Integrators who build assembly and packing cells for electronics and battery plants need a four-axis SCARA robot arm that they can order from a catalogue and bolt to a stand. It moves parts between trays on both sides of it, and now and then presses one home. The buyer's cabinet holds the drives and controller. Tools clamp on a plain 25 mm round shank and need three 6 mm air lines and a signal line close by.

The arm works indoors in dry, heated halls, two shifts a day. If the mains fail, the load must not drop. A runaway axis must be caught before the arm strikes its own structure. A fitter must be able to open the arm while it stays wired. It is to meet ISO 10218-1.

The maker is a mid-sized automation firm with machining, sheet metal, painting and assembly under one roof. Foundries, forges, moulders, extruders, gear cutters, platers, cable makers and electronics assemblers are within a day's drive, besides the usual component catalogues.

| Need | Target or limit |
|---|---|
| Payload with tool | 10 kg |
| Reach from the base's axis | 800 mm, and in to 250 mm |
| Swing to each side | at least 110° |
| Lift | at least 180 mm, at 0.8 m/s |
| Tool speed sideways | 4 m/s with a light tool, 3 m/s with 10 kg |
| Tool turning speed | 1,500°/s |
| Force along the tool, at full reach | 300 N |
| Repeatability sideways | ±0.03 mm |
| Life before overhaul | 16,000 h |
| Stand's top | 300 × 300 mm |
| Height over the stand | at most 750 mm |
| Mass, for a lift by two people | at most 35 kg |
| Supply to the motors | 200 V, 1,750 W |
| Protection | IP20 |
| Position kept without power | 1 year |
| Volume | 600 a year |
| Works cost without cabinet | at most €4,500 |

---

**1. Loads and link lengths**
- Lifting 10 kg at 2 g takes 10 × 29.4 = 294 N, which matches the 300 N of the brief. The lift's driver trips at 400 N on the tool, so the joints are sized for that.
- The shoulder sees 400 N × 0.8 m = 320 N m, plus about 93 N m from the arm's own weight: 413 N m.
- I split the reach into 425 and 375 mm. The elbow then sees 400 × 0.375 = 150 N m, plus about 26 of weight: 176 N m, against the 187 that its reducer's bearing allows. Equal links would make it 160 + 26 = 186 and use up the margin.
- Reaching in to 250 mm asks for 144° at the elbow. I give it ±150°, which reaches in to 213 mm.

**2. Getting thirteen lines past two joints**
- One way is a hollow shoulder: a hollow reducer, with the motor beside it on a belt. It is neat, but it adds a belt stage and a dearer reducer, and the cost limit speaks against both.
- I put a solid-shaft motor on the axis and lead the lines up a hollow pillar behind the shoulder, then over in a conduit to the outer arm. The twist of both joints, 132 + 150 = 282°, spreads over about a metre of loose harness.
- The elbow motor stands on the outer arm, not in the link. The inner link then holds nothing electric.
- The price is swing: the pillar stops the shoulder at ±132°.

**3. The shoulder**
- A size 32 strain wave reducer allows 580 N m of tilt. Its Ø142 outer ring doesn't fit a link 138 mm wide, so it sits in the base, and its Ø110 circular spline carries the link. The ratio is then 51:1.
- The 750 W motor gives 2.39 × 51 = 122 N m, so the reducer's ratings of 76 and 216 N m set the limit. At 2,210 rpm the arm swings at 260°/s.
- The pillar is there anyway, so its head holds a second bearing, a 6007, 97 mm above the reducer's. I estimate that it takes a fifth of the tilt with the arm ahead, 83 N m / 0.097 m = 850 N, and little with the arm to the side. The reducer is therefore sized without it.
- Two bearings must not fight. The journal is trued on the link, and the upper bearing's cartridge floats 0.5 mm each way until it is clamped.

**4. The elbow**
A 400 W motor drives a size 20 reducer, 50:1, which gives 360°/s at 3,000 rpm. The reducer limits the torque to 25 N m rated and 56 N m peak.

**5. One shaft for lift and turn**
- A ball screw beside a splined shaft would need a yoke between them. With 40 mm between the shafts, 300 N would bend the spline with 12 N m. A combined Ø25 screw and spline shaft with two rotary nuts has no offset, and tools can clamp on its end.
- Its length adds up: 31 tool end, 12 collar, 2 washer, 205 travel, 153 across the nuts, 35 buffer and 12 collar make 450 mm. The working stroke is 200 mm.
- Grooves along the whole shaft, and a flat for the roll gauge, would spoil the plain shank that the brief asks for. The grooves therefore stop above the tool end, with 19 mm to run out before the spline nut's lowest balls. The gauge's pin enters a 2.5 mm hole in the tip's face.
- Lift: 400 W through 44:24 and a 25 mm lead gives 585 N, or about 480 N rated after losses. At 1.1 m/s the motor turns at 4,840 rpm. At the 1,000 N peak the belt pulls 114 N, or about 125 N with losses, of 160 allowed.
- Turning: 200 W through 90:24 and 52:18, 10.83:1. At 18 N m the second belt pulls 18 / 0.0414 = 435 N, of 560.
- So steep a screw runs back under load, so the lift and roll motors have brakes.

**6. Catching a runaway**
- Shoulder: a lug under the link meets an acetal pad. Less its screw hole, the pad offers 232 mm², which at 110 MPa crushes at about 25 kN. Over 6.8 mm that takes 170 J.
- Elbow: an acetal ring, Ø46, sits on a Ø30 lug cast with the arm. It is sized for the empty arm, an estimated 0.92 kg m², at 600°/s: ½ × 0.92 × 10.5² = 51 J. No screw carries the blow.
- The empty arm could also swing at 375°/s at the shoulder, with an estimated 142 J. With 10 kg at these speeds the shoulder would bring 142 + ½ × 10 × 5.2² = 277 J, and the elbow, with 0.92 + 10 × 0.375² = 2.33 kg m², ½ × 2.33 × 10.5² = 128 J. The link would strike the pillar, and the folded arm's nose could touch the cap. A limit that follows the payload setting doesn't help when that is set wrongly.
- The drivers therefore trip above 260°/s at the shoulder and 360°/s at the elbow, whatever the payload. With 10 kg the shoulder then brings 142 × (260 / 375)² + ½ × 10 × 3.63² = 134 J, and the elbow ½ × 2.33 × 6.28² = 46 J. These trips belong to the driver settings that go out with each arm.

**7. Position memory**
The encoders draw 0.4 mA. One 2.6 Ah cell lasts 6,500 h, nine months, which is too short. Two last 13,000 h, and either can be changed from outside while the other holds the counts.

**8. Opening it while wired**
The user panel stands on its own legs in the arm. The cover fits round it and lifts off up the conduit, so no plug is pulled. The rear plate has slack to stand 100 mm back.

**9. How the pieces are made**
- Base, bracket, cap, inner link and arm frame: A356, sand cast, with most side walls 4 to 5 mm thick. At 600 a year five sets of dies would weigh on the cost. Sand asks for 1.2° of draft, 3 mm fillets and milled seats.
- Cover: PC-ABS, injection moulded, 3 mm thick. Its ledges, screw ears and turret come out of one straight pull.
- Motor flanges, journal, idler housing and spacer, and the two special pulleys, one with a pressed-in flange: 6061-T6, turned. The pulleys are to be hard anodised against belt wear, which isn't in the model yet.
- Nut pedestal: 6061-T6, milled.
- Bearing cartridge, idler shaft and stop collars: C45, turned; the cartridge's bore is ground.
- Battery board: FR4, from an electronics assembler.
- Plates, stands and lids: laser cut, and bent where needed. One motor plate serves three places.
- Crush pads and ring: acetal, milled or turned.
- Bought: motors, reducers, quill with nuts, belts, four pulleys, bearings, connectors, conduit and fittings.

**10. Order of assembly**
1. Lower the shoulder motor on its flange into the base, then the reducer. Screw both down and fit the pads.
2. True the journal on the link, press on the bearing, and true the link on the reducer.
3. Bolt on the bracket, slide the cartridge over the bearing, swing the link, and clamp it.
4. Build the outer arm on the bench: elbow drive, spline nut, screw nut on its pedestal, quill, idler, then the roll and lift motors. The quill's plain end can't pass the spline nut's balls, so the quill goes in from below and pushes out the sleeves that keep the balls in both nuts. Each belt lies loose on its large pulley until a sliding plate draws it taut.
5. Bolt the arm to the link. Feed the harness from the base's rear window through pillar, cap, conduit and cover.
6. Fit the panel, plug in, lower the cover, close the rear plate, and zero the axes with pins and a gauge.

**11. Check against the brief**

| Target | Verdict |
|---|---|
| 10 kg; 300 N at full reach | Met by the bearing ratings with the load on the quill's axis: 240 + 93 = 333 of 580 and 113 + 26 = 139 of 187 N m. At the 400 N trip it is 413 and 176, the latter close on an estimated weight, to be worked out again from the finished pieces |
| Reach 800 and 250 mm | Met: 800 and 213 mm |
| Swing 110° | Met: 132° |
| Lift 180 mm, 0.8 m/s | Met: 200 mm, 1.1 m/s |
| 4 and 3 m/s sideways | Met: 4.54 × 0.8 = 3.6 m/s by the shoulder alone, and 3.6 + 6.28 × 0.375 = 6.0 m/s together with the elbow |
| 1,500°/s | Met: 2,400°/s with a light tool |
| ±0.03 mm | To be tested |
| 16,000 h | To be tested; the idler's bearings reckon to 21,000 h at full speed, and the lives of reducers, quill, belts and harness have yet to be worked out for the buyer's cycle |
| Stand 300 × 300 mm | Met: foot 235 × 192 mm, 269 mm long over the rear sockets |
| Height 750 mm | About 650 mm with the arm stretched; swung back, the conduit's ends come closer and its crown rises, so to be tested; if it passes 750 mm, the conduit's length or fittings must change |
| Mass 35 kg | Met on paper: budget 25.5 kg, though the pieces add up to nearer 29 kg; to be weighed |
| 200 V, 1,750 W | Met: 750 + 400 + 400 + 200 W |
| IP20 | Met on gaps: 4.5 mm round the quill's sleeve, against a limit of 12.5 mm |
| Position kept 1 year | Met: 1.5 years |
| Load held, ISO 10218-1 | Brakes and the standard to be tested |
| Runaway caught | With 10 kg at the drivers' speed trips, met on paper at the shoulder: 134 J, and 216 × 0.075 = 16 J of motor push, of 170. Not shown at the elbow: 46 J and the push come too near 51 on an estimated inertia. Inertia and crush energy must be worked out, and the ring made taller or the trip lowered if they fall short. Lift open, see below; all to be tested |
| 25 mm shank, air and signal lines | Met: the quill's end is a plain round over 31 mm, with fittings on the user panel 0.19 to 0.26 m behind it and 0.3 m above its tip |
| Opened while wired | Met, with the quill lowered and the conduit's elbow turned to the front first |
| €4,500 at 600 a year | Not costed, so open until parts are quoted and hours reckoned; solid-shaft drives, sand castings and the shared plate serve it |

Weak spots, of which those at the stops stay open:
- The upper bearing helps little with the arm to the side.
- A full-speed hit on the elbow stop overloads that reducer, which is then changed with the ring. A sum must first show that its bearing holds the arm through the blow.
- A full-speed hit at the top of the lift makes the lower collar slip on the quill, and it has to be set again. How far it slips isn't known; a firmer clamp or thicker buffer must keep the tool off the arm.
- Changing the lift belt means taking off the user panel and nose stand, drawing the quill out downward, then lifting out the roll motor, idler and screw nut with its pedestal.
- Pads and ring count on the drivers' speed trips. A driver that runs away with its trip dead could bring 10 kg in faster than they can take. Either the buyer confirms an independent, safety-rated speed limit in the cabinet, or pads and ring must grow to take 277 and 128 J plus the motors' push.

design.py (build123d, millimetres) builds the pieces and their assembly, and ends with product, the parts list, where each made piece names the folder of its shop programs. Its other words: bodies: what moves as one, the first standing still; joins: how the copies of a body hold; joints: a tree, each at 0 in the pose drawn; stops: copies that meet at the end of a range; couples: gears, screws, belts and cables; cables: drawn only; order: each copy with the way it comes from, and how far; show: about six seconds of the product at work; stands: false if it is held, hung or bolted down; mounted: what a wall, door or bench holds; edge: stands at a table's edge; yearly: how many are made in a year; spec: the ratings, loads, sizes and flows of such a product; drives: what moves each axis; tools: tool points with their payload; unit: two parts of one bought reducer or screw. Part 1 of 4:

FILE: design.py
"""Four-axis SCARA arm, 800 mm reach, 10 kg payload, with a double-supported shoulder."""
import functools
import math
from types import SimpleNamespace as Sizes

from build123d import *

# Castings, cover and stand have their origin on their joint's axis at table height; x runs along the stretched arm.

# ---- Axes
INNER, OUTER = 425, 375  # shoulder to elbow, elbow to quill
SHOULDER_SWING = 132  # the buffers are met within half a degree past this, and past the elbow's range
ELBOW_SWING, ROLL_SWING = 150, 360
LIFT_UP, LIFT_DOWN = 10, 195  # from buffer to buffer; the working stroke of 200 keeps 2.5 from each

# ---- Shop sizes
DRAFT, CAST_FILLET = math.tan(math.radians(1.2)), 3  # of the sand castings
LEAD_IN = 0.5  # chamfer on bores, spigots and shaft ends
EDGE_BREAK = 0.3  # of the cut edges that a hand or a cable meets; milled, and not drawn
SLIP = 0.03  # comes off a spigot or shaft that slides into an H7 bore
SHEET, BEND_R = 2, 2  # panels and stands
METRIC = {  # pitch, tap drill, clearance hole, cap head across, key
    3: (0.5, 2.5, 3.4, 5.5, 2.5), 4: (0.7, 3.3, 4.5, 7, 3), 5: (0.8, 4.2, 5.5, 8.5, 4), 6: (1, 5, 6.6, 10, 5), 8: (1.25, 6.8, 9, 13, 6)}
DOWEL_D, DOWEL_LENGTH, DOWEL_DEEP, DOWEL_MOUTH = 5, 16, 9, 0.3
DOWEL_SLIDE = 1  # of a pair of dowels, one stands in a reamed hole and one in a slot that points at it and is so much longer than wide
ZERO_GUIDE, ZERO_CLEAR = 16, 5.5  # a 5 mm gauge pin zeroes each axis: the reamed length of its way through the link, and the rest's diameter
TIE = Sizes(wide=4.8, thick=1.3, head=(10.6, 5.6, 8), eye=5.3, eye_thick=1.9)  # cable tie with a screw eye

# ---- Servo motors, with the usual 80 and 60 mm flanges; z = 0 is the flange's face
MOTOR_80 = dict(frame=80, pilot=70, circle=90, screw=6, ear=8, shaft=19, reach=35, key=(6, 18), end_screw=6)
MOTOR_60 = dict(frame=60, pilot=50, circle=70, screw=5, ear=7, shaft=14, reach=30, key=(5, 14), end_screw=5)
SHOULDER_MOTOR = Sizes(**MOTOR_80, stator=75, brake=0)  # 750 W
ELBOW_MOTOR = Sizes(**MOTOR_60, stator=62, brake=0)  # 400 W
LIFT_MOTOR = Sizes(**MOTOR_60, stator=62, brake=28)  # 400 W
ROLL_MOTOR = Sizes(**{**MOTOR_60, "shaft": 11, "key": (4, 20), "end_screw": 4}, stator=44, brake=28)  # 200 W
PILOT_HIGH, ENCODER_D, ENCODER_HIGH = 3, 40, 28
SOCKET_Y, SOCKET_HIGH, SOCKET_INSET, PLUG_HIGH, PLUG_DEEP = 9, 7, 3.5, 11, 5
OUTLET_OUT, OUTLET_HIGH = 8, 6  # the motors' plugs are angled: each cable leaves to the side, away from the other plug
POWER_PLUG, ENCODER_PLUG = (7, 12), 9  # an oblong nose and a round one: neither enters the other's socket

# ---- Hat-type strain wave reducers; z = 0 is the circular spline's face
# At the shoulder a size 32, whose cross rollers may carry a tilting moment of 580 N m. It stands on its brim in the base, and its circular spline carries the link.
# At the elbow a size 20, for 187 N m. With the lift's greatest thrust at full reach, and the arm's own weight, they carry 413 and 176 N m.
SHOULDER_GEAR = Sizes(ratio=50, teeth_d=81.3, pilot=110, outside=142, step=16, length=42, brim=4, roller=5, screw=5, tapped=12, ring_hole=5.5, inner_circle=100, outer_circle=132,
                      register=114, inner_seal=(86, 1.5), outer_seal=(117, 2), hub=30, cam=28, seal_d=47, motor=SHOULDER_MOTOR)
ELBOW_GEAR = Sizes(ratio=50, teeth_d=51, pilot=70, outside=90, step=10, length=29, brim=3, roller=3, screw=3, tapped=8, ring_hole=3, inner_circle=62, outer_circle=84,
                   register=70, inner_seal=(54, 1), outer_seal=(74, 1.5), hub=22, cam=1, seal_d=35, motor=ELBOW_MOTOR)
PORT_D, PORT_PITCH, PORT_PLUG = 14, 1.5, 10  # for a plug DIN 906; grease goes in here, and the wave generator's screw comes out
INNER_SCREWS, OUTER_SCREWS, FLANGE_SCREWS = 16, 12, 8
MOTOR_FACE, SEAL_LOW, SEAL_HIGH, GENERATOR_WEB = -23, -17, -10, 4  # heights in both motor flanges, from the face that the reducer lies on
SHOULDER_FLANGE = Sizes(gear=SHOULDER_GEAR, body=104, spigot=SHOULDER_GEAR.outside, seat=-6, lip=0, boss=2, circle=SHOULDER_GEAR.outer_circle, screws=OUTER_SCREWS, screw=SHOULDER_GEAR.screw, room=76, slotted=False)
ELBOW_FLANGE = Sizes(gear=ELBOW_GEAR, body=102, spigot=80, seat=-12, lip=4, boss=0, circle=92, screws=FLANGE_SCREWS, screw=5, sink_d=6.5, room=48, slotted=True)  # its spigot centres it, and the dowel only clocks it

# ---- Base
BASE_TOP, BASE_FRONT, BASE_REAR, BASE_ROUND = 188, 82, -153, 3
BASE_PLANS = [(0, 59, (-31, 82), (25, 76), 41), (BASE_TOP, 54.5, (-31, 78), (24, 71), 30)]  # z, rear half width, flank corner, cheek, front half width
FOOT_HALF, FOOT_EDGE, FOOT_SLOPE, FOOT_CORNER = 96, 12, 0.37, 6
FOOT_HOLES = [(x, y) for x in (43, -137) for y in (-80, 80)]  # 180 x 160, for cap screws ISO 4762 M12 on washers ISO 7092
FOOT_HOLE_D, FOOT_SPOT_D, FOOT_SEAT = 13.5, 21, 13
FOOT_PINS, FOOT_PIN_D = [(-115, -80), (-115, 80)], 8  # H7, for dowels in the stand
BASE_WALL, BASE_REAR_WALL, BASE_DECK = 4.5, 8, 172
CURB_R, CURB_TOP = 74, 199  # the ring that stands round the shoulder's reducer, under the link
SHELF_TOP, SHELF_LOW, SHELF_BORE, SHELF_R, SHELF_REAR = 162, 149, 118, 77, -48  # carries motor flange and reducer; ahead of SHELF_REAR it joins the walls
SHELF_ROOM = SHOULDER_GEAR.outside + 0.2  # milled, with play: the flange's boss centres the reducer on the motor, and a dowel places the flange
WINDOW_HALF, WINDOW_LOW, WINDOW_TOP, WINDOW_R = 41.5, 22, 168, 8  # behind the rear plate; the shoulder motor comes out here
BASE_LID = [(-150, 57), (-60, 88), (10, 88), (79, 42)]  # half the outline of the lid under the foot
BASE_LID_SCREWS, BASE_LID_CORNER = [(x, side * y) for x, y in ((-100, 68.5), (2, 82)) for side in (-1, 1)], 8
DECK_EARTH, EARTH_BOSS = (-77, 34, 156), 14  # the casting's own earth, on a boss that faces the window
SHOULDER_ZERO = (73, 26)  # through the link into the deck
SHOULDER_Z = SHELF_TOP - SHOULDER_FLANGE.seat

# ---- Shoulder stop: a lug under the link meets an acetal pad on each side of an abutment, which is cast with the base behind the hub
# A pad crushes at 110 MPa and 25 kN, and takes 170 J over the 6.8 mm to STOP_END. The stretched arm and its rotor have 134 J at full speed with 10 kg. A crushed pad is changed.
STOP_ANGLE, STOP_END = SHOULDER_SWING + 0.3, SHOULDER_SWING + 4.6  # of the link at the pad, and with the pad spent
PILLAR_ANGLE = STOP_END + 0.4
LUG = Sizes(near=76, far=106, half=12, high=12, corner=2, floor=12)
PAD = Sizes(long=26, thick=22, high=10, lift=1, screw=3, sink_d=6, sunk=14)  # its screw's head lies deeper than it crushes
STOP_BACK, STOP_BLEND = -103, 7.5

# ---- Rear plate; its x is the robot's y, its y the height, and its z points into the base
REAR_HALF, REAR_LOW, REAR_TOP = 52, 14, 186
REAR_SCREWS = [(y, z) for y in (-47, 47) for z in (22, 101, 180)]
POWER_AT, SIGNAL_AT = (0, 46), (0, 87)
REAR_AIR, REAR_USER = [(-28, 77), (-28, 97), (28, 77)], (28, 97)
HOLDERS_AT, HOLDER_THREAD, EARTH_AT = [(-27, 153), (27, 153)], 20, (30, 48)  # the encoders' two cells, changed in turn from outside
POWER_INLET, SIGNAL_INLET = (24, 22), (18, 18)  # nose and length of the harness's plugs, behind the two sockets
BOARD_AT, BOARD_SIZE, BOARD_HOLES, BOARD_THICK, STANDOFF = (0, 123), (64, 34), (56, 26), 1.6, 8
STANDOFF_HOLE, STUD_HOLE, CLINCH_HOLE = 4.2, 4, 5.4  # for self-clinching fasteners
BOARD_OUTLETS, BOARD_INLETS = [(x, -9) for x in (-15, -5, 5, 15)], [(-19, 8), (19, 8)]

# ---- Bracket and cap
PILLAR_NOSE, PILLAR_BLEND = 8, 6  # a wedge, whose flanks lie along the link at PILLAR_ANGLE; set back for the pads' travel
HEAD_LOW, BRIDGE_LOW, CAP_LOW, BRIDGE_TOP = 260, 266, 269, 284
HEAD_R, NECK_BLEND = 69.5, 30
PILLAR_PLAN = (HEAD_R, HEAD_R, 58, BASE_REAR, 50, 16, 1)  # front end, head radius, half width behind the head, rear end, half width there, corner radius, and the rear's bow
SWEEP_R, SWEEP_LOW, SWEEP_COVE = 151, 251, 4  # from SWEEP_LOW up, pillar and cap are rounded about the shoulder, so that the folded arm clears them with its buffer spent
CAP_RINGS = [  # z, and a plan like the pillar's
    (CAP_LOW, HEAD_R, HEAD_R, 58, -SWEEP_R, 50.5, 11, 9), (290, 65.5, 66, 56.8, -146, 50.5, 12, 9), (305, 59, 61, 54.5, -143, 50, 13, 9), (314, 49, 55, 50.5, -142, 47, 15, 8),
    (321, 29, 45, 41.5, -139, 40, 17, 5), (327, -4, 33, 30, -128, 29, 17, 2), (333, -56, 16, 14, -108, 13, 8, 1)]
BRIDGE_PLAN = (61, 61, 50.5, -132, 45, 5, 1)  # what stands inside the cap
TROUGH = (-150, -50, 19, 271, 8)  # from, to, half width, floor, corner
PASSAGE_X, PASSAGE_SIZE = -134, (23, 32)  # the harness climbs through the pillar
PILLAR_BOLTS, PILLAR_DOWELS = [(-140.5, -24), (-140.5, 24), (-114.5, 0)], [(-146.5, -33.5), (-146.5, 33.5)]
PILLAR_SEAT, PILLAR_SINK = 261, 14  # of the bolts' heads
BRIDGE_TIE, BRIDGE_BUNDLE = (-109, -25), 28
RISER_X, BOSS_TOP, BOSS_D, BOSS_LOW, BOSS_BLEND = -84, 342, 64, 332, 6  # where the conduit leaves the cap
CAP_WALL, CAP_SCREWS, CAP_SEAT, CAP_POST, CAP_NOTCH = 4, [(x, side * y) for x, y in ((-116, 41), (29, 42)) for side in (-1, 1)], 306, 12, 8
CAP_FOOT, CAP_RELIEF = 10, 0.2  # the faced end of each post stops short of the bridge, so that the rim alone bears
FITTING_THREAD, FITTING_PITCH, FITTING_BORE, CONDUIT_D = 36, 1.5, 30, 45
LANES = {  # each line in the conduit: its diameter, and its place in the bundle
    "elbow encoder": (5.5, 8.4, 0.1), "elbow power": (7, 7.2, -6.2), "roll power": (8, 5.5, 6.2), "earth": (3, 2.8, 11.1), "roll encoder": (5.5, 2.1, -10),
    "user": (7, 1.1, -2.5), "lamp": (3, -2.2, 2.9), "lift power": (8, -2.2, 8.7), "lift encoder": (5.5, -3.4, -9.6),
    "air 1": (6, -8.1, 4.8), "air 2": (6, -8, -5.9), "air 3": (6, -5.2, -0.6), "button": (3, -9.6, 0.4)}

# ---- Upper support: bearing 6007 on a journal, in a steel cartridge, sprung by a wave washer; journal and cartridge float until they are screwed down
# It takes a fifth of the tilting moment with the arm ahead, and little with the arm to the side: the reducer is sized without it.
SUPPORT_BORE, SUPPORT_D, SUPPORT_WIDE, WAVE_HIGH, WAVE_FREE = 35, 62, 14, 2.8, 4
CARTRIDGE_D, CARTRIDGE_LONG, CARTRIDGE_PLATE, CARTRIDGE_FLOAT, JOURNAL_FLOAT = 67, 19, 4, 1, 0.4
CARTRIDGE_TOP = BRIDGE_TOP + CARTRIDGE_PLATE
SUPPORT_Z = CARTRIDGE_TOP - WAVE_HIGH - SUPPORT_WIDE
JOURNAL_PILOT, JOURNAL_RIM, JOURNAL_PLATE, JOURNAL_SHANK, JOURNAL_BORE, JOURNAL_CIRCLE = 30, 68, 7, 41, 24, 55
JOURNAL_GROOVE, JOURNAL_FLOOR = (33, 1.6), 10  # for circlip DIN 471 35; where its lightening hole ends
JOURNAL_SEAL = (36, 1.5)  # the O-ring in its foot, which keeps the reducer's grease in
RETAINER_D, RETAINER_BORE, RETAINER_CIRCLE, RETAINER_THICK = 86, 52, 77, 3

# ---- Inner link
LINK_LOW, LINK_MID, LINK_TOP, LINK_R, LINK_TUCK = 201, 232, 258, 69, 5
LINK_WALL, SHOULDER_DECK, ELBOW_DECK = 4.5, 15, 10  # the journal's screws end blind in the shoulder's deck
SHOULDER_SEAT, ELBOW_SEAT = SHOULDER_Z + SHOULDER_GEAR.length, 240
SHOULDER_POCKET, ELBOW_POCKET = 124, 94  # room for the screw heads
LID_D, LID_CIRCLE, LID_SUNK, LID_THICK = 108, 101, 3.5, 1.5
CORE_HOLES, CORE_HOLE_D = [(140, 0), (300, 0)], 44
BLANKS, BLANK_Z, BLANK_SCREW = (-123, 123), 207, 6  # set screws in the hub close two holes, which take stops for a shorter swing
STOP_RIB = (8, 240)  # width and lower edge of the rib behind the elbow's stop
RING_D, RING_TOP = 128, 259  # the faced ring round the elbow
ELBOW_ZERO = [(25, -53), (25, 53)]  # from the elbow, up through the link into the arm
ELBOW_Z = ELBOW_SEAT + ELBOW_GEAR.length

# ---- Outer arm; x from the elbow
SEAM, DECK, ARM_LOW, HUB_LOW, NOSE_LOW, CHIN_LOW = 320, 323, 266, 261, 255, 238
HUB_D, CHIN_ROUND = 100, 2
QUILL_ZERO = (OUTER - 41, 0)  # in the faced chin, for the gauge that lies on the quill's tip, with a pin in the hole there
SEAM_PLAN = (-59, 59, 60, 68, 55, 435, 20)  # rear end, length of its curve, half widths at rear, waist and nose, front end, nose corner
KNUCKLE_PLAN, KEEL_PLAN = (-57.4, 57.4, 58.4, 67, 54.3, 434.3, 20), (-56, 56, 57, 47, 47, 425, 34)
KNUCKLE = [(-70, 258), (35, 258), (60, 272), (90, 293), (120, 298), (440, 298)]  # the height at which the side wall tucks in
WAIST, NOSE_BOW, STATIONS = 160, 5, (50, 80, 115, 150, 185, 212, 245, 280, 315)
CHIN_PLANS = [(CHIN_LOW, OUTER - 50, OUTER + 38, 38, 37), (NOSE_LOW + 2, OUTER - 60, OUTER + 44, 44, 43)]
ARM_WALL, ARM_FLOOR, RAIL_LOW, RAIL_Y = 5, 271, 314, 52
LIP_INSET, LIP_CHAMFER = 4.5, 0.8  # the cover has 1 mm of room all round the lip, for its shrinkage
FLOOR_PLAN, FLOOR_RIB = (-52, 52, 53, 48.5, 44.5, 423, 28), 115  # a second rib runs through the stop's boss
OPENING = [(0, 52), (OUTER, 46)], (305, 46), (335, 40)  # in the rail: circles round elbow and quill, and two half widths
ARM_EARTH = (21, RAIL_Y)  # under the harness's clamp, and behind all belts

# ---- Elbow stop: a round lug, cast with the arm's keel, carries an acetal ring that meets the link's flank, which is milled there
# The ring stops the arm from full speed, empty or with 10 kg, before BUMPER_END. A crushed ring is changed.
BUMPER_X, BUMPER_D, BUMPER_LOW = 184, 46, LINK_TOP + 1
BUMPER_LUG, BUMPER_ROOT, BUMPER_MOUTH = 30, 3, 2  # the milled lug's diameter, the radius at its root, and the ring's chamfer that clears it
BUMPER_BOSS, BUMPER_CROWN, BUMPER_FOOT = 279, 48, 84  # inside, a flat cone on a cross rib leads the blow into floor and walls: its top, and its two diameters
BUMPER_HIGH, BUMPER_PLAY, BUMPER_SET, BUMPER_END = 12, 0.2, 4, ELBOW_SWING + 1.3  # a set screw holds the ring, on the side that meets nothing
BUMPER_TIP = BUMPER_LOW - BUMPER_HIGH
BUMPER_MEETS = INNER + BUMPER_X * math.cos(math.radians(BUMPER_END))
KEEL_BOSSES = [(0, HUB_D, HUB_LOW), (BUMPER_X, BUMPER_D, BUMPER_LOW)]  # x, diameter and face of the elbow's hub and the stop's boss

# ---- Cover
ROOF_Z, ROOF_TILT, ROOF_KNEE = 496, 6, 212
ROOF_FRONT = [(270, 452), (325, 425), (375, 391), (411, 371), (440, 357)]
COVER_WALL = 3
COVER_FILLET = COVER_WALL / 2  # where the turret's deck meets its wall, above and below
COVER_RINGS = [  # plan, share of the roof's height, and how far the inside lies in and down, in walls
    (SEAM_PLAN, 0, 1, 0), ((-52, 54, 55.5, 64, 54, 434, 20), 0.45, 1, 0.1), ((-38, 47, 50, 57.5, 51.5, 431, 20), 0.8, 0.95, 0.3),
    ((-24, 40, 45, 48.5, 44, 425, 18), 0.945, 0.6, 0.85), ((-4, 28, 39, 36, 28, 412, 14), 1, 0.2, 1.05)]
TURRET_TOP, TURRET_X, TURRET_SIZE, TURRET_R, TURRET_DRAFT = 420, OUTER + 4, 74, 26, 3
TURRET_BLEND = [(-1.5, 5.5), (0.4, 2.4), (2, 0.7), (4.5, -0.8), (-1.5, -1.5)]  # its section: out from the wall, and up from the roof
TURRET_RIM, TURRET_DECK, TURRET_HOLE = 2.2, 408, 49  # the deck keeps fingers from the belts, and lifts over the top collar
NOSE_SCREWS, NOSE_FOOT_SCREWS = [(OUTER - 21, y) for y in (-21, 21)], [(310, y) for y in (-RAIL_Y, RAIL_Y)]  # in the turret's deck they draw the cover's nose down on a stand
NOSE_STAND = Sizes(heel=304, web=318, toe=361, foot_half=57.5, top_half=27, notch=48, relief=84, top=TURRET_DECK - COVER_WALL)  # the top collar passes its notch as the buffer gives

# ---- User panel, parallel to the roof; x from the elbow, z from the roof
RECESS = (-1, 208, 37, 32, 28, 10)  # from, to, half widths and corner radii at rear and front
PANEL_LOW, PANEL_LAP = -12, 2  # the panel stays on its stands, wired, while the cover lifts off; it reaches PANEL_LAP under the cover
LEDGE, LEDGE_WIDE, EAR_R = PANEL_LOW + SHEET + COVER_WALL, 1, 5.5  # the cover's rim on the panel, with an ear for each screw
PANEL_SCREWS, COVER_SCREWS = ([(x, side * y) for x, y in row for side in (-1, 1)] for row in (((20, 29), (110, 28)), ((88, 28), (184, 28))))
STAND_NUTS = PANEL_SCREWS + COVER_SCREWS
SWIVEL_X, LAMP_X, BUTTON_X, USER_X = 28, 84, 169, 192
PANEL_AIR = [(118, 9), (131, -10), (148, 2)]
ELBOW_NECK, ELBOW_BEND, ELBOW_ANGLE, ELBOW_MOUTH = 12, 30, 54, 31  # the angled conduit fitting
LEG_Y, LEG_TOE, LEG_FLANGE, LEG_SPAN, LEG_FEET, LEG_ARCH = 38, 58, 21, (10, 200), ((28, 45), (202, 220)), 342
SWIVEL_NUT_D, LEG_NOTCH = 44, 45.5  # the stands are notched round the fitting's nut
LEG_WINDOW = [(58, 360), (198, 360), (188, 439), (58, 451)]  # the wrist motors' cables swing out through it
CLAMP = Sizes(low=-38, high=15, bore=26, liner=32, strap=1.5, screw_y=26, ear=33, end=46, sides=(27, 39))  # grips the whole bundle in line with the swivel's outlet; x from its axis
LAMP_PLUG, BUTTON_PLUG, USER_PLUG, LEAD_PLUG_HIGH = 6, 5, 7, 4  # across their noses, and how far they stand out

# ---- Quill: ball screw spline 25 x 25 with two rotary nuts
QUILL_D, QUILL_BORE, QUILL_TIP, QUILL_LENGTH, QUILL_LEAD = 25, 15, 170, 450, 25
QUILL_MARK, QUILL_MARK_D, QUILL_MARK_DEEP = (-9.5, 0), 2.5, 6  # the hole in the tip's face, for the roll gauge's pin
COLLAR_D, COLLAR_HIGH, COLLAR_LOW, COLLAR_SLIT, COLLAR_SCREW_X, COLLAR_SEAT, COLLAR_NOTCH = 46, 12, 201, 1.5, 17.5, 6, 8
NUT_PILOT, NUT_RIM, NUT_PLATE, NUT_CIRCLE = 66, 86, 7, 75  # the flanged bearing of both nuts
SPLINE_NUT = Sizes(low=225, length=71, d=52, end_d=58, seat=263, circle=44, screw=5)
SCREW_NUT = Sizes(low=320, length=58, d=50, seat=335, circle=38, screw=6)
BUFFER_THICK, SLEEVE_LONG = 2, 35
PEDESTAL_SCREWS = [(-46, -47), (38, -38), (38, 38), (-46, 47)]  # from the quill
PEDESTAL_DOWELS, PEDESTAL_DOWEL_DEEP, PEDESTAL_EDGE = [(-30, -45), (-30, 45)], 5.5, 7.5

# ---- Belt drives; the small pulley comes first and has two flanges, the large one a flange below
HTD_5M = dict(form="HTD 5M", pitch=5, land=0.57, back=1.2, depth=2.2, root=1.6, flank=6, tip=0.5)  # the grooves' depth, root radius, flank angle and tip radius
GT_5M = dict(form="GT3 5MGT", pitch=5, land=0.57, back=1.3, depth=2, root=1.45, flank=10, tip=0.5)
GT_3M = dict(form="GT3 3MGT", pitch=3, land=0.38, back=0.9, depth=1.2, root=0.85, flank=10, tip=0.25)
LIFT_BELT = Sizes(**HTD_5M, teeth=151, small=24, large=44, wide=9, z=316)  # pulls 125 N at the peak, of 160 allowed
FAST_BELT = Sizes(**GT_3M, teeth=130, small=24, large=90, wide=9, z=304)  # 145 N of 180
ROLL_BELT = Sizes(**GT_5M, teeth=80, small=18, large=52, wide=20, z=286.5)  # 435 N of 560
BELT_PLAY, GUIDE_HIGH, GUIDE_THICK = 0.5, 2.5, 1.5  # to each side of a belt; the flanges that guide it
SPLINE_PULLEY = Sizes(low=ROLL_BELT.z - ROLL_BELT.wide / 2 - BELT_PLAY, top=301, teeth_top=297.5, neck=66, hollow=62, bore=27)
PULLEY_FLANGE = Sizes(bore=57, spigot=5, grip=0.08, room=91)  # pressed into the spline pulley; the frame is cut out round it
SCREW_PULLEY = Sizes(low=LIFT_BELT.z - LIFT_BELT.wide / 2 - BELT_PLAY - GUIDE_THICK, top=322, bore=26, sink_d=10.5, sunk=6.2)
PLATE_SIZE, PLATE_THICK, PLATE_SLOT_X, PLATE_SLIDE = (68, 117), 5, 24, 6  # the slots tension the belts
PLATE_NOTCH, PLATE_TOP = (28, 26), DECK + PLATE_THICK  # between the slots, for weight
IDLER = Sizes(shaft=12, bearing=32, wide=10, low=313, span=45, body=40, rim=80, plate=7, end=280, collar=309, top=372)  # bearings 6201; the lower bears 610 N, for 21000 h at full speed
IDLER_KEY, IDLER_KEY_TOP, IDLER_TAP, IDLER_WASHER = (4, 25), -1.5, (4, 10), (18, 1.5)
IDLER_CLIPS, SHAFT_GROOVE, BORE_GROOVE = IDLER.low + IDLER.span + IDLER.wide, (11.5, 1.1), (33.7, 1.3)  # for circlips DIN 471 12 and DIN 472 32

UP = (Align.CENTER, Align.CENTER, Align.MIN)
DOWN = (Align.CENTER, Align.CENTER, Align.MAX)
FLIP = Rot(180, 0, 0)
PANEL = Location((0, 0, ROOF_Z), (0, ROOF_TILT, 0))
REAR = Plane(origin=(BASE_REAR - SHEET, 0, 0), x_dir=(0, 1, 0), z_dir=(1, 0, 0)).location


# ---------------------------------------------------------------- belt geometry
def pitch_radius(belt, teeth):
    return teeth * belt.pitch / (2 * math.pi)


def tip_radius(belt, teeth):
    return pitch_radius(belt, teeth) - belt.land


def groove_points(belt, teeth):
    """A pulley's groove on +x, clockwise: three points each on tip radius, root and tip radius; straight flanks join them."""
    r, a = tip_radius(belt, teeth), math.radians(belt.flank)
    root, up, side = Vector(r - belt.depth + belt.root, 0), Vector(math.cos(a), math.sin(a)), Vector(-math.sin(a), math.cos(a))
    start = root + side * (belt.root + belt.tip)
    tip = start + up * (math.sqrt(start.dot(up) ** 2 - start.length**2 + (r - belt.tip) ** 2) - start.dot(up))
    half = [tip + to.normalized() * belt.tip for to in (tip, tip.normalized() - side, -side)] + [root + side * belt.root]
    return [*half, Vector(r - belt.depth, 0), *[Vector(p.X, -p.Y) for p in half[::-1]]]


def belt_span(belt):
    """The distance between a belt's axes, and the slant of its runs."""
    r1, r2 = pitch_radius(belt, belt.small), pitch_radius(belt, belt.large)
    span = belt.teeth * belt.pitch / 2
    for _ in range(40):
        slant = math.asin((r2 - r1) / span)
        span = (belt.teeth * belt.pitch - r1 * (math.pi - 2 * slant) - r2 * (math.pi + 2 * slant)) / (2 * math.cos(slant))
    return span, slant


def belt_timing(belt, large_turn):
    """Where the first tooth lies along the belt, and how far the small pulley is turned, for this turn of the large one."""
    span, slant = belt_span(belt)
    first = (span * math.cos(slant) + pitch_radius(belt, belt.large) * (math.pi / 2 + slant - math.radians(large_turn))) % belt.pitch
    return first, math.degrees(math.pi / 2 + slant - first / pitch_radius(belt, belt.small)) % (360 / belt.small)


LIFT_X = OUTER - belt_span(LIFT_BELT)[0]
IDLER_X = OUTER - belt_span(ROLL_BELT)[0]
ROLL_X = IDLER_X - belt_span(FAST_BELT)[0]
LIFT_TURN, IDLER_TURN = belt_timing(LIFT_BELT, 0)[1], belt_timing(ROLL_BELT, 0)[1]
ROLL_TURN = belt_timing(FAST_BELT, IDLER_TURN)[1]
PLATE_SCREWS = [(x + dx, y) for x in (LIFT_X, ROLL_X, IDLER_X) for dx in (-PLATE_SLOT_X, PLATE_SLOT_X) for y in (-RAIL_Y, RAIL_Y)]
LEG_SCREWS = [(sum(foot) / 2, y) for y in (RAIL_Y, -RAIL_Y) for foot in LEG_FEET]


# ---------------------------------------------------------------- features
def bolt_circle(d, count, start=0.0, centre=(0, 0)):
    turns = [math.radians(start + 360 * k / count) for k in range(count)]
    return [(centre[0] + d / 2 * math.cos(a), centre[1] + d / 2 * math.sin(a)) for a in turns]


def above(z, points):
    """Places on a face that looks up."""
    return [Location((x, y, z)) for x, y in points]


def below(z, points):
    """Places on a face that looks down."""
    return [Location((x, y, z)) * FLIP for x, y in points]


def spline_screws(gear):
    return bolt_circle(gear.inner_circle, INNER_SCREWS, 180 / INNER_SCREWS)


def ring_screws(gear, x=0):
    return bolt_circle(gear.outer_circle, OUTER_SCREWS, 180 / OUTER_SCREWS, (x, 0))


def motor_screws(motor):
    return bolt_circle(motor.circle, 4, 45)


def flange_screws(flange):
    return bolt_circle(flange.circle, flange.screws, 180 / flange.screws)


def flange_dowel(flange):
    return [(-flange.circle / 2, 0)]


def revolved(*profile):
    """A solid of revolution about z through these (radius, z) corners."""
    with BuildPart() as part:
        with BuildSketch(Plane.XZ):
            Polygon(*profile, align=None)
        revolve(axis=Axis.Z)
    return part.part


def ring(bore, outside, low, top):
    return revolved((bore / 2, low), (outside / 2, low), (outside / 2, top), (bore / 2, top))


def point(d):
    """The length of a twist drill's point."""
    return d / 2 / math.tan(math.radians(59))


def tap_drill_depth(size, depth):
    return depth + 3 * METRIC[size][0]


def drill(places, d, depth):
    with Locations(*places):
        add(revolved((0, 0), (d / 2, 0), (d / 2, -depth), (0, -depth - point(d))), mode=Mode.SUBTRACT)


def sink(places, d, depth, over=0.0):
    """Flat-bottomed holes, which also clear what stands over their mouth."""
    with Locations(*places):
        add(revolved((0, over), (d / 2, over), (d / 2, -depth), (0, -depth)), mode=Mode.SUBTRACT)


def seat(places, d, depth):
    """H7 bores with a lead-in."""
    with Locations(*places):
        add(revolved((0, 0), (d / 2 + LEAD_IN, 0), (d / 2, -LEAD_IN), (d / 2, -depth), (0, -depth)), mode=Mode.SUBTRACT)


def tap(places, size, depth):
    core, drilled = METRIC[size][1], tap_drill_depth(size, depth)
    with Locations(*places):
        add(revolved((0, 0), (size / 2, 0), (size / 2, -depth), (core / 2, -depth), (core / 2, -drilled), (0, -drilled - point(core))), mode=Mode.SUBTRACT)


def taps(*tables):
    """Tables of tapped holes: what they are for, then places, size and depth of thread."""
    for table in tables:
        for holes in table.values():
            tap(*holes)


def dowel_holes(places, depth=DOWEL_DEEP):
    """Reamed H7 in a hole drilled 0.2 under."""
    r, core = DOWEL_D / 2, DOWEL_D - 0.2
    with Locations(*places):
        add(revolved((0, 0), (r + DOWEL_MOUTH, 0), (r, -DOWEL_MOUTH), (r, -depth), (core / 2, -depth), (core / 2, -depth - 1), (0, -depth - 1 - point(core))), mode=Mode.SUBTRACT)


def slot_plan(x, y, z, grow=0.0, turn=90):
    """A dowel's slot, turned so far from x."""
    wide = DOWEL_D + SLIP + 2 * grow
    with BuildSketch() as slot:
        SlotCenterToCenter(DOWEL_SLIDE, wide, rotation=turn)
    return Pos(x, y, z) * slot.face()


def dowel_slot(x, y, z, depth=DOWEL_DEEP):
    """In a face that looks down, with a lead-in."""
    add(lofted([slot_plan(x, y, z, DOWEL_MOUTH), slot_plan(x, y, z + DOWEL_MOUTH)]), mode=Mode.SUBTRACT)
    extrude(slot_plan(x, y, z), amount=depth, dir=(0, 0, 1), mode=Mode.SUBTRACT)


def notch(place, wide, high):
    """The seat of a screw's head, open toward the place's +x."""
    with BuildSketch(place) as slot:
        with Locations((wide, 0)):
            SlotCenterToCenter(2 * wide, wide)
    extrude(slot.sketch, amount=high, mode=Mode.SUBTRACT)


def keyway(shaft, key, top):
    """The closed slot for a parallel key, on +x, with its upper end at top."""
    wide, long = key
    with BuildSketch(Plane.YZ.offset(shaft / 2 - 0.6 * wide)) as slot:
        with Locations((0, top - long / 2)):
            SlotOverall(long, wide, rotation=90)
    extrude(slot.sketch, amount=wide, mode=Mode.SUBTRACT)


def keyed_bore(shaft, wide, low, top):
    """A hub's bore, with its keyway on +x."""
    with Locations((0, 0, low)):
        Cylinder(shaft / 2, top - low, align=UP, mode=Mode.SUBTRACT)
        Box(shaft / 2 + 0.4 * wide + 0.1, wide, top - low, align=(Align.MIN, Align.CENTER, Align.MIN), mode=Mode.SUBTRACT)


def toothed(belt, teeth, low, top):
    """The toothed body of a pulley, with its first groove on +x."""
    p, step = groove_points(belt, teeth), -360 / teeth
    land = [p[8], Vector(tip_radius(belt, teeth), 0).rotate(Axis.Z, step / 2), p[0].rotate(Axis.Z, step)]
    pitch = [Edge.make_three_point_arc(*p[:3]), Edge.make_line(*p[2:4]), Edge.make_three_point_arc(*p[3:6]), Edge.make_line(*p[5:7]), Edge.make_three_point_arc(*p[6:]), Edge.make_three_point_arc(*land)]
    with BuildPart() as body:
        extrude(Pos(0, 0, low) * face_of(*[edge.rotate(Axis.Z, k * step) for k in range(teeth) for edge in pitch]), amount=top - low, dir=(0, 0, 1))
    return body.part


def guide_rim(belt, teeth, low):
    """(radius, z) corners of a pulley's lower flange, from its underside up and in; its edge falls away from the belt."""
    r = tip_radius(belt, teeth)
    return [(r + GUIDE_HIGH, low), (r + GUIDE_HIGH, low + GUIDE_THICK - 0.5), (r + 0.5, low + GUIDE_THICK)]


# ---------------------------------------------------------------- outlines and skins
def along(table, x):
    """The value at x on straight lines through the rows of a table."""
    for (x0, v0), (x1, v1) in zip(table, table[1:]):
        if x <= x1:
            break
    return v0 + (v1 - v0) * (x - x0) / (x1 - x0)


def even(rows, count=14):
    """Rows at even steps, on curves that pass through the given ones and never overshoot them."""
    steps = [math.dist(a[:2], b[:2]) for a, b in zip(rows, rows[1:])]
    rates = [[(v - u) / h for u, v in zip(a, b)] for a, b, h in zip(rows, rows[1:], steps)]
    slopes = [rates[0], *([2 * p * q / (p + q) if p * q > 0 else 0 for p, q in zip(a, b)] for a, b in zip(rates, rates[1:])), rates[-1]]
    for i in range(count):
        s, k = i * sum(steps) / (count - 1), 0
        while k < len(steps) - 1 and s > steps[k]:
            s, k = s - steps[k], k + 1
        t, h = s / steps[k], steps[k]
        yield [(1 + 2 * t) * (1 - t) ** 2 * a + t * (1 - t) ** 2 * h * p + t * t * (3 - 2 * t) * b + t * t * (t - 1) * h * q for a, b, p, q in zip(rows[k], rows[k + 1], slopes[k], slopes[k + 1])]


def face_of(*edges):
    return Face(Wire(edges))


def lofted(faces, ruled=True):
    return Solid.make_loft([f.outer_wire() for f in faces], ruled)


def rounded(corners, z=0.0):
    """A level face through (x, y, radius) corners."""
    face = Face(Wire.make_polygon([(x, y, z) for x, y, _ in corners]))
    for x, y, r in corners:
        if r:
            face = face.fillet_2d(r, [face.vertices().sort_by_distance((x, y, z))[0]])
    return face


def box_plan(z, x0, x1, half, corner):
    return rounded([(x0, -half, corner), (x1, -half, corner), (x1, half, corner), (x0, half, corner)], z)


def base_plan(z, rear_half, corner, cheek, front_half, inset=0.0, rear=BASE_REAR):
    """A level section of the base's body: flat rear, straight flanks, round cheeks and a flat front."""
    half = [(rear, rear_half - inset), (corner[0], corner[1] - inset), (cheek[0] - 0.3 * inset, cheek[1] - inset), (BASE_FRONT - z * DRAFT - inset, front_half - 0.5 * inset)]
    (a, b, c, d), (e, f, g, h) = [[Vector(x, side * y, z) for x, y in half] for side in (-1, 1)]
    face = face_of(Edge.make_line(a, b), Edge.make_three_point_arc(b, c, d), Edge.make_line(d, h), Edge.make_three_point_arc(h, g, f), Edge.make_line(f, e), Edge.make_line(e, a))
    face = face.fillet_2d(25, [v for v in face.vertices() if abs(v.X - corner[0]) < 0.01])
    return face.fillet_2d(5, face.vertices().group_by(Axis.X)[0] + face.vertices().group_by(Axis.X)[-1]) if inset else face


@functools.cache
def base_skin():
    """Body and foot. The foot's top falls to both sides like a roof."""
    ridge = FOOT_EDGE + FOOT_HALF * FOOT_SLOPE
    with BuildPart() as skin:
        add(lofted([box_plan(z, BASE_REAR, BASE_FRONT - z * DRAFT, FOOT_HALF - z * DRAFT, FOOT_CORNER) for z in (0, ridge + 1)]))
        with BuildSketch(Plane.YZ):
            Polygon((-FOOT_HALF, 0), (FOOT_HALF, 0), (FOOT_HALF, FOOT_EDGE), (0, ridge), (-FOOT_HALF, FOOT_EDGE), align=None)
        extrude(amount=200, both=True, mode=Mode.INTERSECT)
        add(lofted([base_plan(*plan) for plan in BASE_PLANS]))
        fillet([e for e in skin.edges(Select.NEW) if BASE_REAR + 1 < e.center().X < BASE_FRONT - 3], CAST_FILLET)
        fillet(skin.edges().group_by(Axis.Z)[-1].sort_by(Axis.X)[1:], BASE_ROUND)
    return skin.part


def base_plan_at(z):
    """The row of BASE_PLANS at any height."""
    (z0, *low), (z1, *top) = BASE_PLANS
    mix = lambda a, b: tuple(map(mix, a, b)) if isinstance(a, tuple) else a + (b - a) * (z - z0) / (z1 - z0)
    return (z, *map(mix, low, top))


def shelf_plan():
    """What the reducer's shelf and the earth screw's boss take from the room under the deck."""
    x, y, _ = DECK_EARTH
    with BuildSketch() as plan:
        Circle(SHELF_R)
        with Locations((SHELF_REAR, 0)):
            Rectangle(200, 200, align=(Align.MIN, Align.CENTER))
        with Locations((x, y)):
            RectangleRounded(2 * EARTH_BOSS, EARTH_BOSS, 2, align=(Align.MIN, Align.CENTER))
    return Pos(0, 0, SHELF_LOW) * plan.face()


@functools.cache
def base_room(low=0):
    """The room for the shoulder motor, open below"""
    with BuildPart() as room:
        add(lofted([base_plan(*base_plan_at(z), inset=BASE_WALL, rear=BASE_REAR + BASE_REAR_WALL - (BASE_DECK - z) * DRAFT / 2) for z in (low, BASE_DECK)]))
        fillet(room.edges().group_by(Axis.Z)[-1], CAST_FILLET)
        extrude(shelf_plan(), amount=BASE_TOP - SHELF_LOW, dir=(0, 0, 1), mode=Mode.SUBTRACT)
    return room.part


def stop_point(along, across):
    """A point given along the link and across it, when it has swung to the stop on the left."""
    p = Vector(along, across).rotate(Axis.Z, STOP_ANGLE)
    return p.X, p.Y


def curb_plan(z):
    """The ring round the reducer, with the abutment behind it."""
    face = LUG.half + PAD.thick
    x, y = stop_point(LUG.far, face)
    half = [stop_point(CURB_R / 2, face), (x, y), (STOP_BACK, y + (STOP_BACK - x) * math.tan(math.radians(STOP_ANGLE - 90)))]
    with BuildSketch() as plan:
        Polygon(*half, *[(x, -y) for x, y in half[::-1]], align=None)
        fillet(plan.vertices(), LUG.corner)
        Circle(CURB_R)
        fillet(plan.vertices().filter_by(lambda v: v.X < 0 and abs(math.hypot(v.X, v.Y) - CURB_R) < 0.01), STOP_BLEND)
    return Pos(0, 0, z) * plan.face()


def head_plan(z, front, radius, neck, rear, rear_half, corner, bow, inset=0.0):
    """A level section of bridge and cap: a round head over the shoulder, and a neck back to the pillar."""
    front, radius, neck, rear, rear_half, corner = front - inset, radius - inset, neck - inset, rear + inset, rear_half - inset, max(corner - inset, 3)
    x = front - radius - math.sqrt(radius**2 - neck**2)
    a, b, c, d = (x, -neck, z), (x, neck, z), (rear + bow, rear_half, z), (rear + bow, -rear_half, z)
    face = face_of(Edge.make_three_point_arc(a, (front, 0, z), b), Edge.make_line(b, c), Edge.make_three_point_arc(c, (rear, 0, z), d), Edge.make_line(d, a))
    face = face.fillet_2d(NECK_BLEND, face.vertices().group_by(Axis.X)[-1])
    return face.fillet_2d(corner, face.vertices().group_by(Axis.X)[0])


def bridge_plan(z):
    return head_plan(z, *BRIDGE_PLAN)


def wedge_plan(z):
    """A level section of the pillar's flanks, which draw in toward its foot."""
    e, a, rear = (BRIDGE_LOW - z) * DRAFT, math.radians(180 - PILLAR_ANGLE), BASE_REAR - 20
    tip = -(LINK_R + e) / math.sin(a)
    return rounded([(rear, (rear - tip) * math.tan(a), 0), (tip, 0, PILLAR_NOSE - e), (rear, (tip - rear) * math.tan(a), 0)], z)


def pillar(low=BASE_TOP):
    """The wedge, blended into the bridge and flush with its rear."""
    with BuildPart() as wedge:
        add(lofted([wedge_plan(z) for z in (low, BRIDGE_LOW)]))
        with Locations((0, 0, BRIDGE_LOW)):
            Box(500, 300, 3, align=UP)
        fillet([e for e in wedge.edges().filter_by_position(Axis.Z, BRIDGE_LOW - 0.1, BRIDGE_LOW + 0.1) if BASE_REAR < e.center().X < -LINK_R], PILLAR_BLEND)
        add(lofted([head_plan(z, *PILLAR_PLAN, inset=(BRIDGE_LOW - z) * DRAFT) for z in (low, BRIDGE_LOW)]), mode=Mode.INTERSECT)
    return wedge.part


def passage_plan(z, inset=0.0):
    wide, long = PASSAGE_SIZE
    return box_plan(z, PASSAGE_X - wide / 2 + inset, PASSAGE_X + wide / 2 - inset, long / 2 - inset, 8 - inset)


def outward(x, y, z):
    """A place under the cap, whose x points to the nearest wall."""
    return Location((x, y, z), (0, 0, math.degrees(math.atan2(y, max(x, 0)))))


@functools.cache
def cap_skin():
    with BuildPart() as skin:
        add(lofted([head_plan(*row) for row in even(CAP_RINGS, 18)], False))
        with Locations((RISER_X, 0, BOSS_TOP)):
            Cone(BOSS_D / 2 + 4, BOSS_D / 2, 34, align=DOWN)
        fillet(skin.edges(Select.NEW), BOSS_BLEND)
    return skin.part

@functools.cache
def cap_room(low=CAP_LOW - 3):
    """The hollow of the cap, with four posts left standing for its screws"""
    shares = [(1, 0), (1, 0.1), (0.95, 0.35), (0.75, 0.75), (0.45, 0.95), (0.3, 1), (0.2, 1)]
    rows = [(z - CAP_WALL * down if down else low, *plan, CAP_WALL * inward) for (z, *plan), (inward, down) in zip(CAP_RINGS, shares)]
    with BuildPart() as room:
        add(lofted([head_plan(*row) for row in even(rows, 18)], False))
        with Locations((RISER_X, 0, BOSS_LOW)):
            Cone(BOSS_D / 2 - 2, BOSS_D / 2 - 6, 20, align=DOWN)
        for x, y in CAP_SCREWS:
            post = lambda z, r: outward(x, y, z) * box_plan(0, -r, 30, r, r - 0.5)
            add(lofted([post(BRIDGE_TOP + 1, CAP_POST / 2), post(BOSS_TOP, CAP_POST / 2 + 2)]), mode=Mode.SUBTRACT)
    return room.part


def link_plan(z, r1, r2):
    """A level section of the inner link, with these radii at shoulder and elbow."""
    a = math.asin((r1 - r2) / INNER)
    p, q = (r1 * math.sin(a), r1 * math.cos(a)), (INNER + r2 * math.sin(a), r2 * math.cos(a))
    return face_of(Edge.make_three_point_arc((p[0], p[1], z), (-r1, 0, z), (p[0], -p[1], z)), Edge.make_line((p[0], -p[1], z), (q[0], -q[1], z)),
                   Edge.make_three_point_arc((q[0], -q[1], z), (INNER + r2, 0, z), (q[0], q[1], z)), Edge.make_line((q[0], q[1], z), (p[0], p[1], z)))


@functools.cache
def link_skin():
    top, low = LINK_R - (LINK_TOP - LINK_MID) * DRAFT, LINK_R - (LINK_MID - LINK_LOW) * DRAFT
    with BuildPart() as skin:
        add(lofted([link_plan(LINK_LOW, low, LINK_R - LINK_TUCK), link_plan(LINK_MID, LINK_R, LINK_R), link_plan(LINK_TOP, top, top)]))
        fillet(skin.edges().group_by(Axis.Z)[0] + skin.edges().group_by(Axis.Z)[-1], 2)
    return skin.part


def lug_plan(z, grow=0.0):
    return box_plan(z, LUG.near - grow, LUG.far + grow, LUG.half + grow, LUG.corner + grow)


@functools.cache
def link_room():
    """The closed box between the hubs, with a thicker floor over the lug, a boss for the zeroing pin and a rib behind the elbow's stop"""
    def plan(z, e, tuck):
        w0, w1, r0, r1 = LINK_R - LINK_WALL - e, LINK_R - LINK_WALL - e - tuck, SHOULDER_POCKET / 2 + 7 + e, LID_D / 2 + 4 + e
        a, b, c, d = (40, -w0, z), (INNER - 32, -w1, z), (INNER - 32, w1, z), (40, w0, z)
        face = face_of(Edge.make_line(a, b), Edge.make_three_point_arc(b, (INNER - r1, 0, z), c), Edge.make_line(c, d), Edge.make_three_point_arc(d, (r0, 0, z), a))
        return face.fillet_2d(7, face.vertices())
    with BuildPart() as room:
        add(lofted([plan(LINK_LOW + LINK_WALL, 0.8, LINK_TUCK - 1.5), plan(LINK_MID, 0, 0), plan(LINK_TOP - LINK_WALL, 0.6, 0)]))
        fillet(room.edges().group_by(Axis.Z)[0] + room.edges().group_by(Axis.Z)[-1], CAST_FILLET)
        add(lofted([box_plan(LINK_LOW, 50, LUG.far + 18, 22, 10), box_plan(LINK_LOW + LUG.floor, 50, LUG.far, 14, 8)]), mode=Mode.SUBTRACT)
        with BuildSketch(Plane.XZ):
            wide, low = STOP_RIB
            with Locations((BUMPER_MEETS, low)):
                Polygon((1 - wide / 2, 0), (wide / 2 - 1, 0), (wide / 2 + 1, LINK_TOP - low), (-wide / 2 - 1, LINK_TOP - low), align=None)
        extrude(amount=LINK_R, both=True, mode=Mode.SUBTRACT)
        extrude(Pos(*SHOULDER_ZERO) * box_plan(LINK_LOW, -20, 6.5, 6.5, 6), amount=LINK_TOP - LINK_LOW, dir=(0, 0, 1), mode=Mode.SUBTRACT)
    return room.part


def arm_points(plan, inset=0.0):
    """Half the outline of the outer arm, from its rear end to its nose."""
    rear, curve, w_rear, w_waist, w_nose, front, corner = plan
    x0, x1 = rear + curve, front - NOSE_BOW - corner
    curve, w_rear, w_waist, w_nose, front, corner = (v - inset for v in (curve, w_rear, w_waist, w_nose, front, corner))
    width = lambda x: w_waist + ((w_rear - w_waist) * ((x - WAIST) / (x0 - WAIST)) ** 2 if x < WAIST else (w_nose - w_waist) * ((x - WAIST) / (x1 - WAIST)) ** 2)
    points = [(x0 - curve * math.cos(a), (w_rear - 0.5) * math.sin(a)) for a in map(math.radians, (0, 18, 36, 54, 72))]
    points += [(x, width(x)) for x in (x0 + 6, *STATIONS, (STATIONS[-1] + x1) / 2)]
    points += [(x1 + corner * math.sin(a), w_nose - corner + corner * math.cos(a)) for a in map(math.radians, (3, 28, 53, 75))]
    return points + [(front - NOSE_BOW / 3, (w_nose - 0.75 * corner) / 2), (front, 0)]


def arm_ring(plan, height, inset=0.0):
    """Both halves of a ring round the outer arm; height is its z, or gives it at each x."""
    z, seam, points, run = height if callable(height) else lambda x: height, arm_points(SEAM_PLAN), arm_points(plan, inset), [0.0]
    for p, q in zip(seam, seam[1:]):
        run.append(run[-1] + math.dist(p, q))
    ends = [math.dist(*points[:2]) / run[1], math.dist(*points[-2:]) / (run[-1] - run[-2])]
    return [Edge.make_spline([Vector(x, side * y, z(x)) for x, y in points], [Vector(0, side * ends[0], 0), Vector(0, -side * ends[1], 0)], parameters=run, scale=False) for side in (1, -1)]


def ringed(rings, ruled=True):
    """A solid through rings; the first is level, and the last is closed straight across."""
    sides = [f for k in (0, 1) for f in Shell.make_loft([Wire([pair[k]]) for pair in rings], ruled).faces()]
    level = rings[-1][0].bounding_box().size.Z < 1e-3
    return Solid(Shell([face_of(*rings[0]), *sides, face_of(*rings[-1]) if level else Face.make_surface_from_curves(*rings[-1])])).fix()


def lip_plan(z, inset=0.0):
    """The lip that locates the cover, as arcs"""
    half = arm_ring(SEAM_PLAN, z, LIP_INSET + inset)[0]
    marks = (0, 0.08, 0.15, 0.2, 0.28, 0.45, 0.62, 0.78, 0.85, 0.885, 0.915, 0.94, 1)
    spots = [[half @ a, half @ ((a + b) / 2), half @ b] for a, b in zip(marks, marks[1:])]
    return face_of(*[Edge.make_three_point_arc(*[(p.X, side * p.Y, z) for p in three]) for side in (1, -1) for three in spots])


def opening_plan(z, grow=0.0):
    """The opening in the frame's rail, through which flange, pulleys and nuts go in"""
    ((x0, r0), (x1, r1)), (xa, wa), (xb, wb) = OPENING
    r0, r1, wa, wb = r0 + grow, r1 + grow, wa + grow, wb + grow
    half = [(x0 + math.sqrt(r0**2 - wa**2), wa), (xa, wa), (xb, wb), (x1 - math.sqrt(r1**2 - wb**2), wb)]
    left, right = [[Vector(x, side * y, z) for x, y in half] for side in (1, -1)]
    lines = [Edge.make_line(p, q) for run in (left, right) for p, q in zip(run, run[1:])]
    return face_of(Edge.make_three_point_arc(left[0], (x0 - r0, 0, z), right[0]), Edge.make_three_point_arc(left[-1], (x1 + r1, 0, z), right[-1]), *lines)


@functools.cache
def hull_skin():
    """The outer arm's frame below the seam, with its stepped nose."""
    with BuildPart() as skin:
        add(ringed([arm_ring(SEAM_PLAN, SEAM), arm_ring(KNUCKLE_PLAN, lambda x: along(KNUCKLE, x)), arm_ring(KEEL_PLAN, NOSE_LOW)]))
        with BuildSketch(Plane.XZ):
            Polygon((-80, 240), (OUTER - 42, 240), (OUTER - 73, ARM_LOW), (-80, ARM_LOW), align=None)
        extrude(amount=80, both=True, mode=Mode.SUBTRACT)
        add(lofted([box_plan(*plan) for plan in CHIN_PLANS]))
        fillet(skin.edges().group_by(Axis.Z)[0], CHIN_ROUND)
        for x, d, low in KEEL_BOSSES:
            with Locations((x, 0, low)):
                Cone(d / 2, d / 2 + 0.5, ARM_LOW - low + 2, align=UP)
        fillet(skin.edges(Select.NEW), CAST_FILLET)  # the root of the stop's boss
    return skin.part


@functools.cache
def hull_room():
    """The tray under the rail, with the elbow's boss, two ribs and the stop's boss"""
    with BuildPart() as room:
        add(ringed([arm_ring(SEAM_PLAN, RAIL_LOW, ARM_WALL + 0.2), arm_ring(KNUCKLE_PLAN, 299, ARM_WALL + 0.2), arm_ring(FLOOR_PLAN, ARM_FLOOR)]))
        fillet(room.edges().group_by(Axis.Z)[0] + room.edges().group_by(Axis.Z)[-1], CAST_FILLET)
        with BuildSketch(Plane.XZ):
            top = ELBOW_Z - ELBOW_FLANGE.seat + 2
            Polygon((-70, HUB_LOW), (66, HUB_LOW), (56, top), (-70, top), align=None)
            with Locations(*[(x, ARM_FLOOR) for x in (FLOOR_RIB, BUMPER_X)]):
                Polygon((-4, -2), (4, -2), (2, 8), (-2, 8), align=None)
        extrude(amount=80, both=True, mode=Mode.SUBTRACT)
        with Locations((BUMPER_X, 0, ARM_FLOOR - 1)):
            Cone(BUMPER_FOOT / 2, BUMPER_CROWN / 2, BUMPER_BOSS - ARM_FLOOR + 1, align=UP, mode=Mode.SUBTRACT)
    return room.part


def roof(x):
    return along([(0, ROOF_Z), (ROOF_KNEE, ROOF_Z - ROOF_KNEE * math.tan(math.radians(ROOF_TILT))), *ROOF_FRONT], max(x, 0))


def turret(inset, low=SEAM + 15, top=TURRET_TOP, draft=TURRET_DRAFT):
    """The rounded tower round the quill, or with a negative draft the well in it."""
    grow = lambda z: (TURRET_TOP - z) * math.tan(math.radians(draft)) - inset
    half = lambda z: TURRET_SIZE / 2 + grow(z)
    return lofted([box_plan(z, TURRET_X - half(z), TURRET_X + half(z), half(z), TURRET_R + grow(z)) for z in (low, top)])


def turret_well(wall=0):
    """The well in the turret, with a round edge at its floor; with a wall, its outside."""
    solid = turret(TURRET_RIM - wall, TURRET_DECK - wall, TURRET_TOP + 10, -1)
    return solid.fillet(COVER_FILLET + wall, solid.edges().group_by(Axis.Z)[0])


def turret_room():
    """The turret's inside and the way to it for the nose stand's flange, both with a round edge under the deck"""
    stand, half = NOSE_STAND, NOSE_STAND.top_half + COVER_FILLET + 1
    flange = lofted([box_plan(stand.top - down, stand.web - e, stand.toe + e, half + e, 4) for down, e in ((10, 0.5), (0, 0))])
    return [solid.fillet(COVER_FILLET, solid.edges().group_by(Axis.Z)[-1]) for solid in (turret(COVER_WALL, top=stand.top), flange)]


def turret_blend(dome):
    """The hollow skirt in which the turret rises from the roof."""
    height = lambda p: max(hit.Z for hit, _ in dome.find_intersection_points(Axis((p.X, p.Y, SEAM), (0, 0, 1))))
    flat, rings = TURRET_SIZE / 2 - TURRET_R, [[] for _ in TURRET_BLEND]
    for turn in range(0, 360, 90):
        for y, angle in ((0, 0), *[(flat, 22.5 * k) for k in range(5)]):
            out = Vector(1, 0).rotate(Axis.Z, turn + angle)
            wall = Vector(TURRET_X, 0) + Vector(flat, y).rotate(Axis.Z, turn) + out * TURRET_R
            wall += out * (TURRET_TOP - height(wall)) * math.tan(math.radians(TURRET_DRAFT))
            for points, (away, up) in zip(rings, TURRET_BLEND):
                points.append(wall + out * away + Vector(0, 0, height(wall + out * max(away, 0)) + up))
    wires = [Wire([Edge.make_spline(points, periodic=True, parameters=range(len(points) + 1))]) for points in rings]
    return Solid(Shell([*Shell.make_loft(wires[:-1], False).faces(), *Shell.make_loft([*wires[-2:], wires[0]], True).faces()])).fix()


def recess_plan(grow=0.0):
    x0, x1, w0, w1, r0, r1 = RECESS
    return rounded([(x0 - grow, -w0 - grow, r0 + grow), (x1 + grow, -w1 - grow, r1 + grow), (x1 + grow, w1 + grow, r1 + grow), (x0 - grow, w0 + grow, r0 + grow)])


def ear_plan(x, y, grow=0.0):
    """An ear round a cover screw, which runs out to the recess's wall."""
    r = EAR_R + grow
    return Location((x, y), math.copysign(90, y)) * box_plan(0, -r, 12, r, r - 0.5)


def well(plan, z, grow, high):
    """A drafted, upright body that stands on a plane parallel to the roof."""
    return lofted([PANEL * Pos(0, 0, z) * plan(grow), Pos(0, 0, high) * PANEL * Pos(0, 0, z) * plan(grow + high * math.tan(math.radians(3)))])


def cover_dome(wall):
    rows = even([(share * (ROOF_Z - SEAM), plan[3], share, inward, down, *plan) for plan, share, inward, down in COVER_RINGS], 16)
    return ringed([arm_ring(plan, lambda x: SEAM + share * (roof(x) - SEAM) - wall * down, wall * inward) for _, _, share, inward, down, *plan in rows], False)


@functools.cache
def cover_skin():
    """The cover's outside, with the panel's recess."""
    dome = cover_dome(0)
    with BuildPart() as skin:
        add(dome)
        add(turret(0))
        add(turret_blend(dome))
        add(turret_well(), mode=Mode.SUBTRACT)
        add(well(recess_plan, LEDGE, 0, 30), mode=Mode.SUBTRACT)
    return skin.part


@functools.cache
def cover_room():
    """The cover's inside, which reaches up through turret, recess and screw holes."""
    with BuildPart() as room:
        add(cover_dome(COVER_WALL))
        add(turret_well(COVER_WALL), mode=Mode.SUBTRACT)
        add(turret_room())
        with Locations((OUTER, 0, TURRET_DECK)):
            Cone(TURRET_HOLE / 2 + 0.2, TURRET_HOLE / 2, COVER_WALL + 1, align=DOWN)
        add(well(recess_plan, LEDGE - COVER_WALL, COVER_WALL, 40), mode=Mode.SUBTRACT)
        top, low = PANEL * Pos(0, 0, LEDGE), Pos(0, 0, -8) * PANEL * Pos(0, 0, LEDGE)
        ears = [lofted([Pos(0, 0, 1) * top * ear_plan(x, y, 0.05), Pos(0, 0, -1) * low * ear_plan(x, y, -0.35)]) for x, y in COVER_SCREWS]
        add(lofted([top * recess_plan(-LEDGE_WIDE), low * recess_plan(0.3 - LEDGE_WIDE)]) - ears)
        for x, y in COVER_SCREWS:
            add(lofted([level * Pos(x, y) * Face(Wire.make_circle(r)) for level, r in ((top, 2.5), (low, 2.8))]))
        with Locations(*above(TURRET_DECK, NOSE_SCREWS)):
            Cone(2.7, 2.5, COVER_WALL + 1, align=DOWN)
    return room.part


# ---------------------------------------------------------------- base
PADS = [Pos(0, 0, BASE_TOP + PAD.lift + PAD.high / 2) * Rot(side, 0, 0) * Rot(0, 0, STOP_ANGLE) * Pos((LUG.near + LUG.far) / 2, LUG.half + PAD.thick, 0) * Rot(90, 0, 0) for side in (0, 180)]
DECK_EARTH_PLACE = Plane(origin=DECK_EARTH, x_dir=(0, 0, -1), z_dir=(-1, 0, 0)).location
DECK_TAPS = {"bracket bolts": (above(BASE_TOP, PILLAR_BOLTS), 8, 19)}
FOOT_TAPS = {"lid screws": (below(LID_SUNK, BASE_LID_SCREWS), 3, 8)}
JIG_TAPS = {"reducer screws": (above(SHELF_TOP, ring_screws(SHOULDER_GEAR)), SHOULDER_GEAR.screw, SHELF_TOP - SHELF_LOW + 2), "pads": (PADS, PAD.screw, 10), "earth screw": ([DECK_EARTH_PLACE], 4, 9)}
REAR_TAPS = {"rear plate screws": ([REAR * p for p in below(SHEET, REAR_SCREWS)], 4, 10)}


def window_plan():
    return Plane.YZ.offset(BASE_REAR) * Pos(0, (WINDOW_LOW + WINDOW_TOP) / 2) * box_plan(0, -WINDOW_HALF, WINDOW_HALF, (WINDOW_TOP - WINDOW_LOW) / 2, WINDOW_R)


def base_lid_plan(grow=0.0):
    corners = [(x, -y) for x, y in BASE_LID] + BASE_LID[::-1]
    plan = rounded([(x, y, BASE_LID_CORNER) for x, y in corners])
    return Face(plan.outer_wire().offset_2d(grow)) if grow else plan
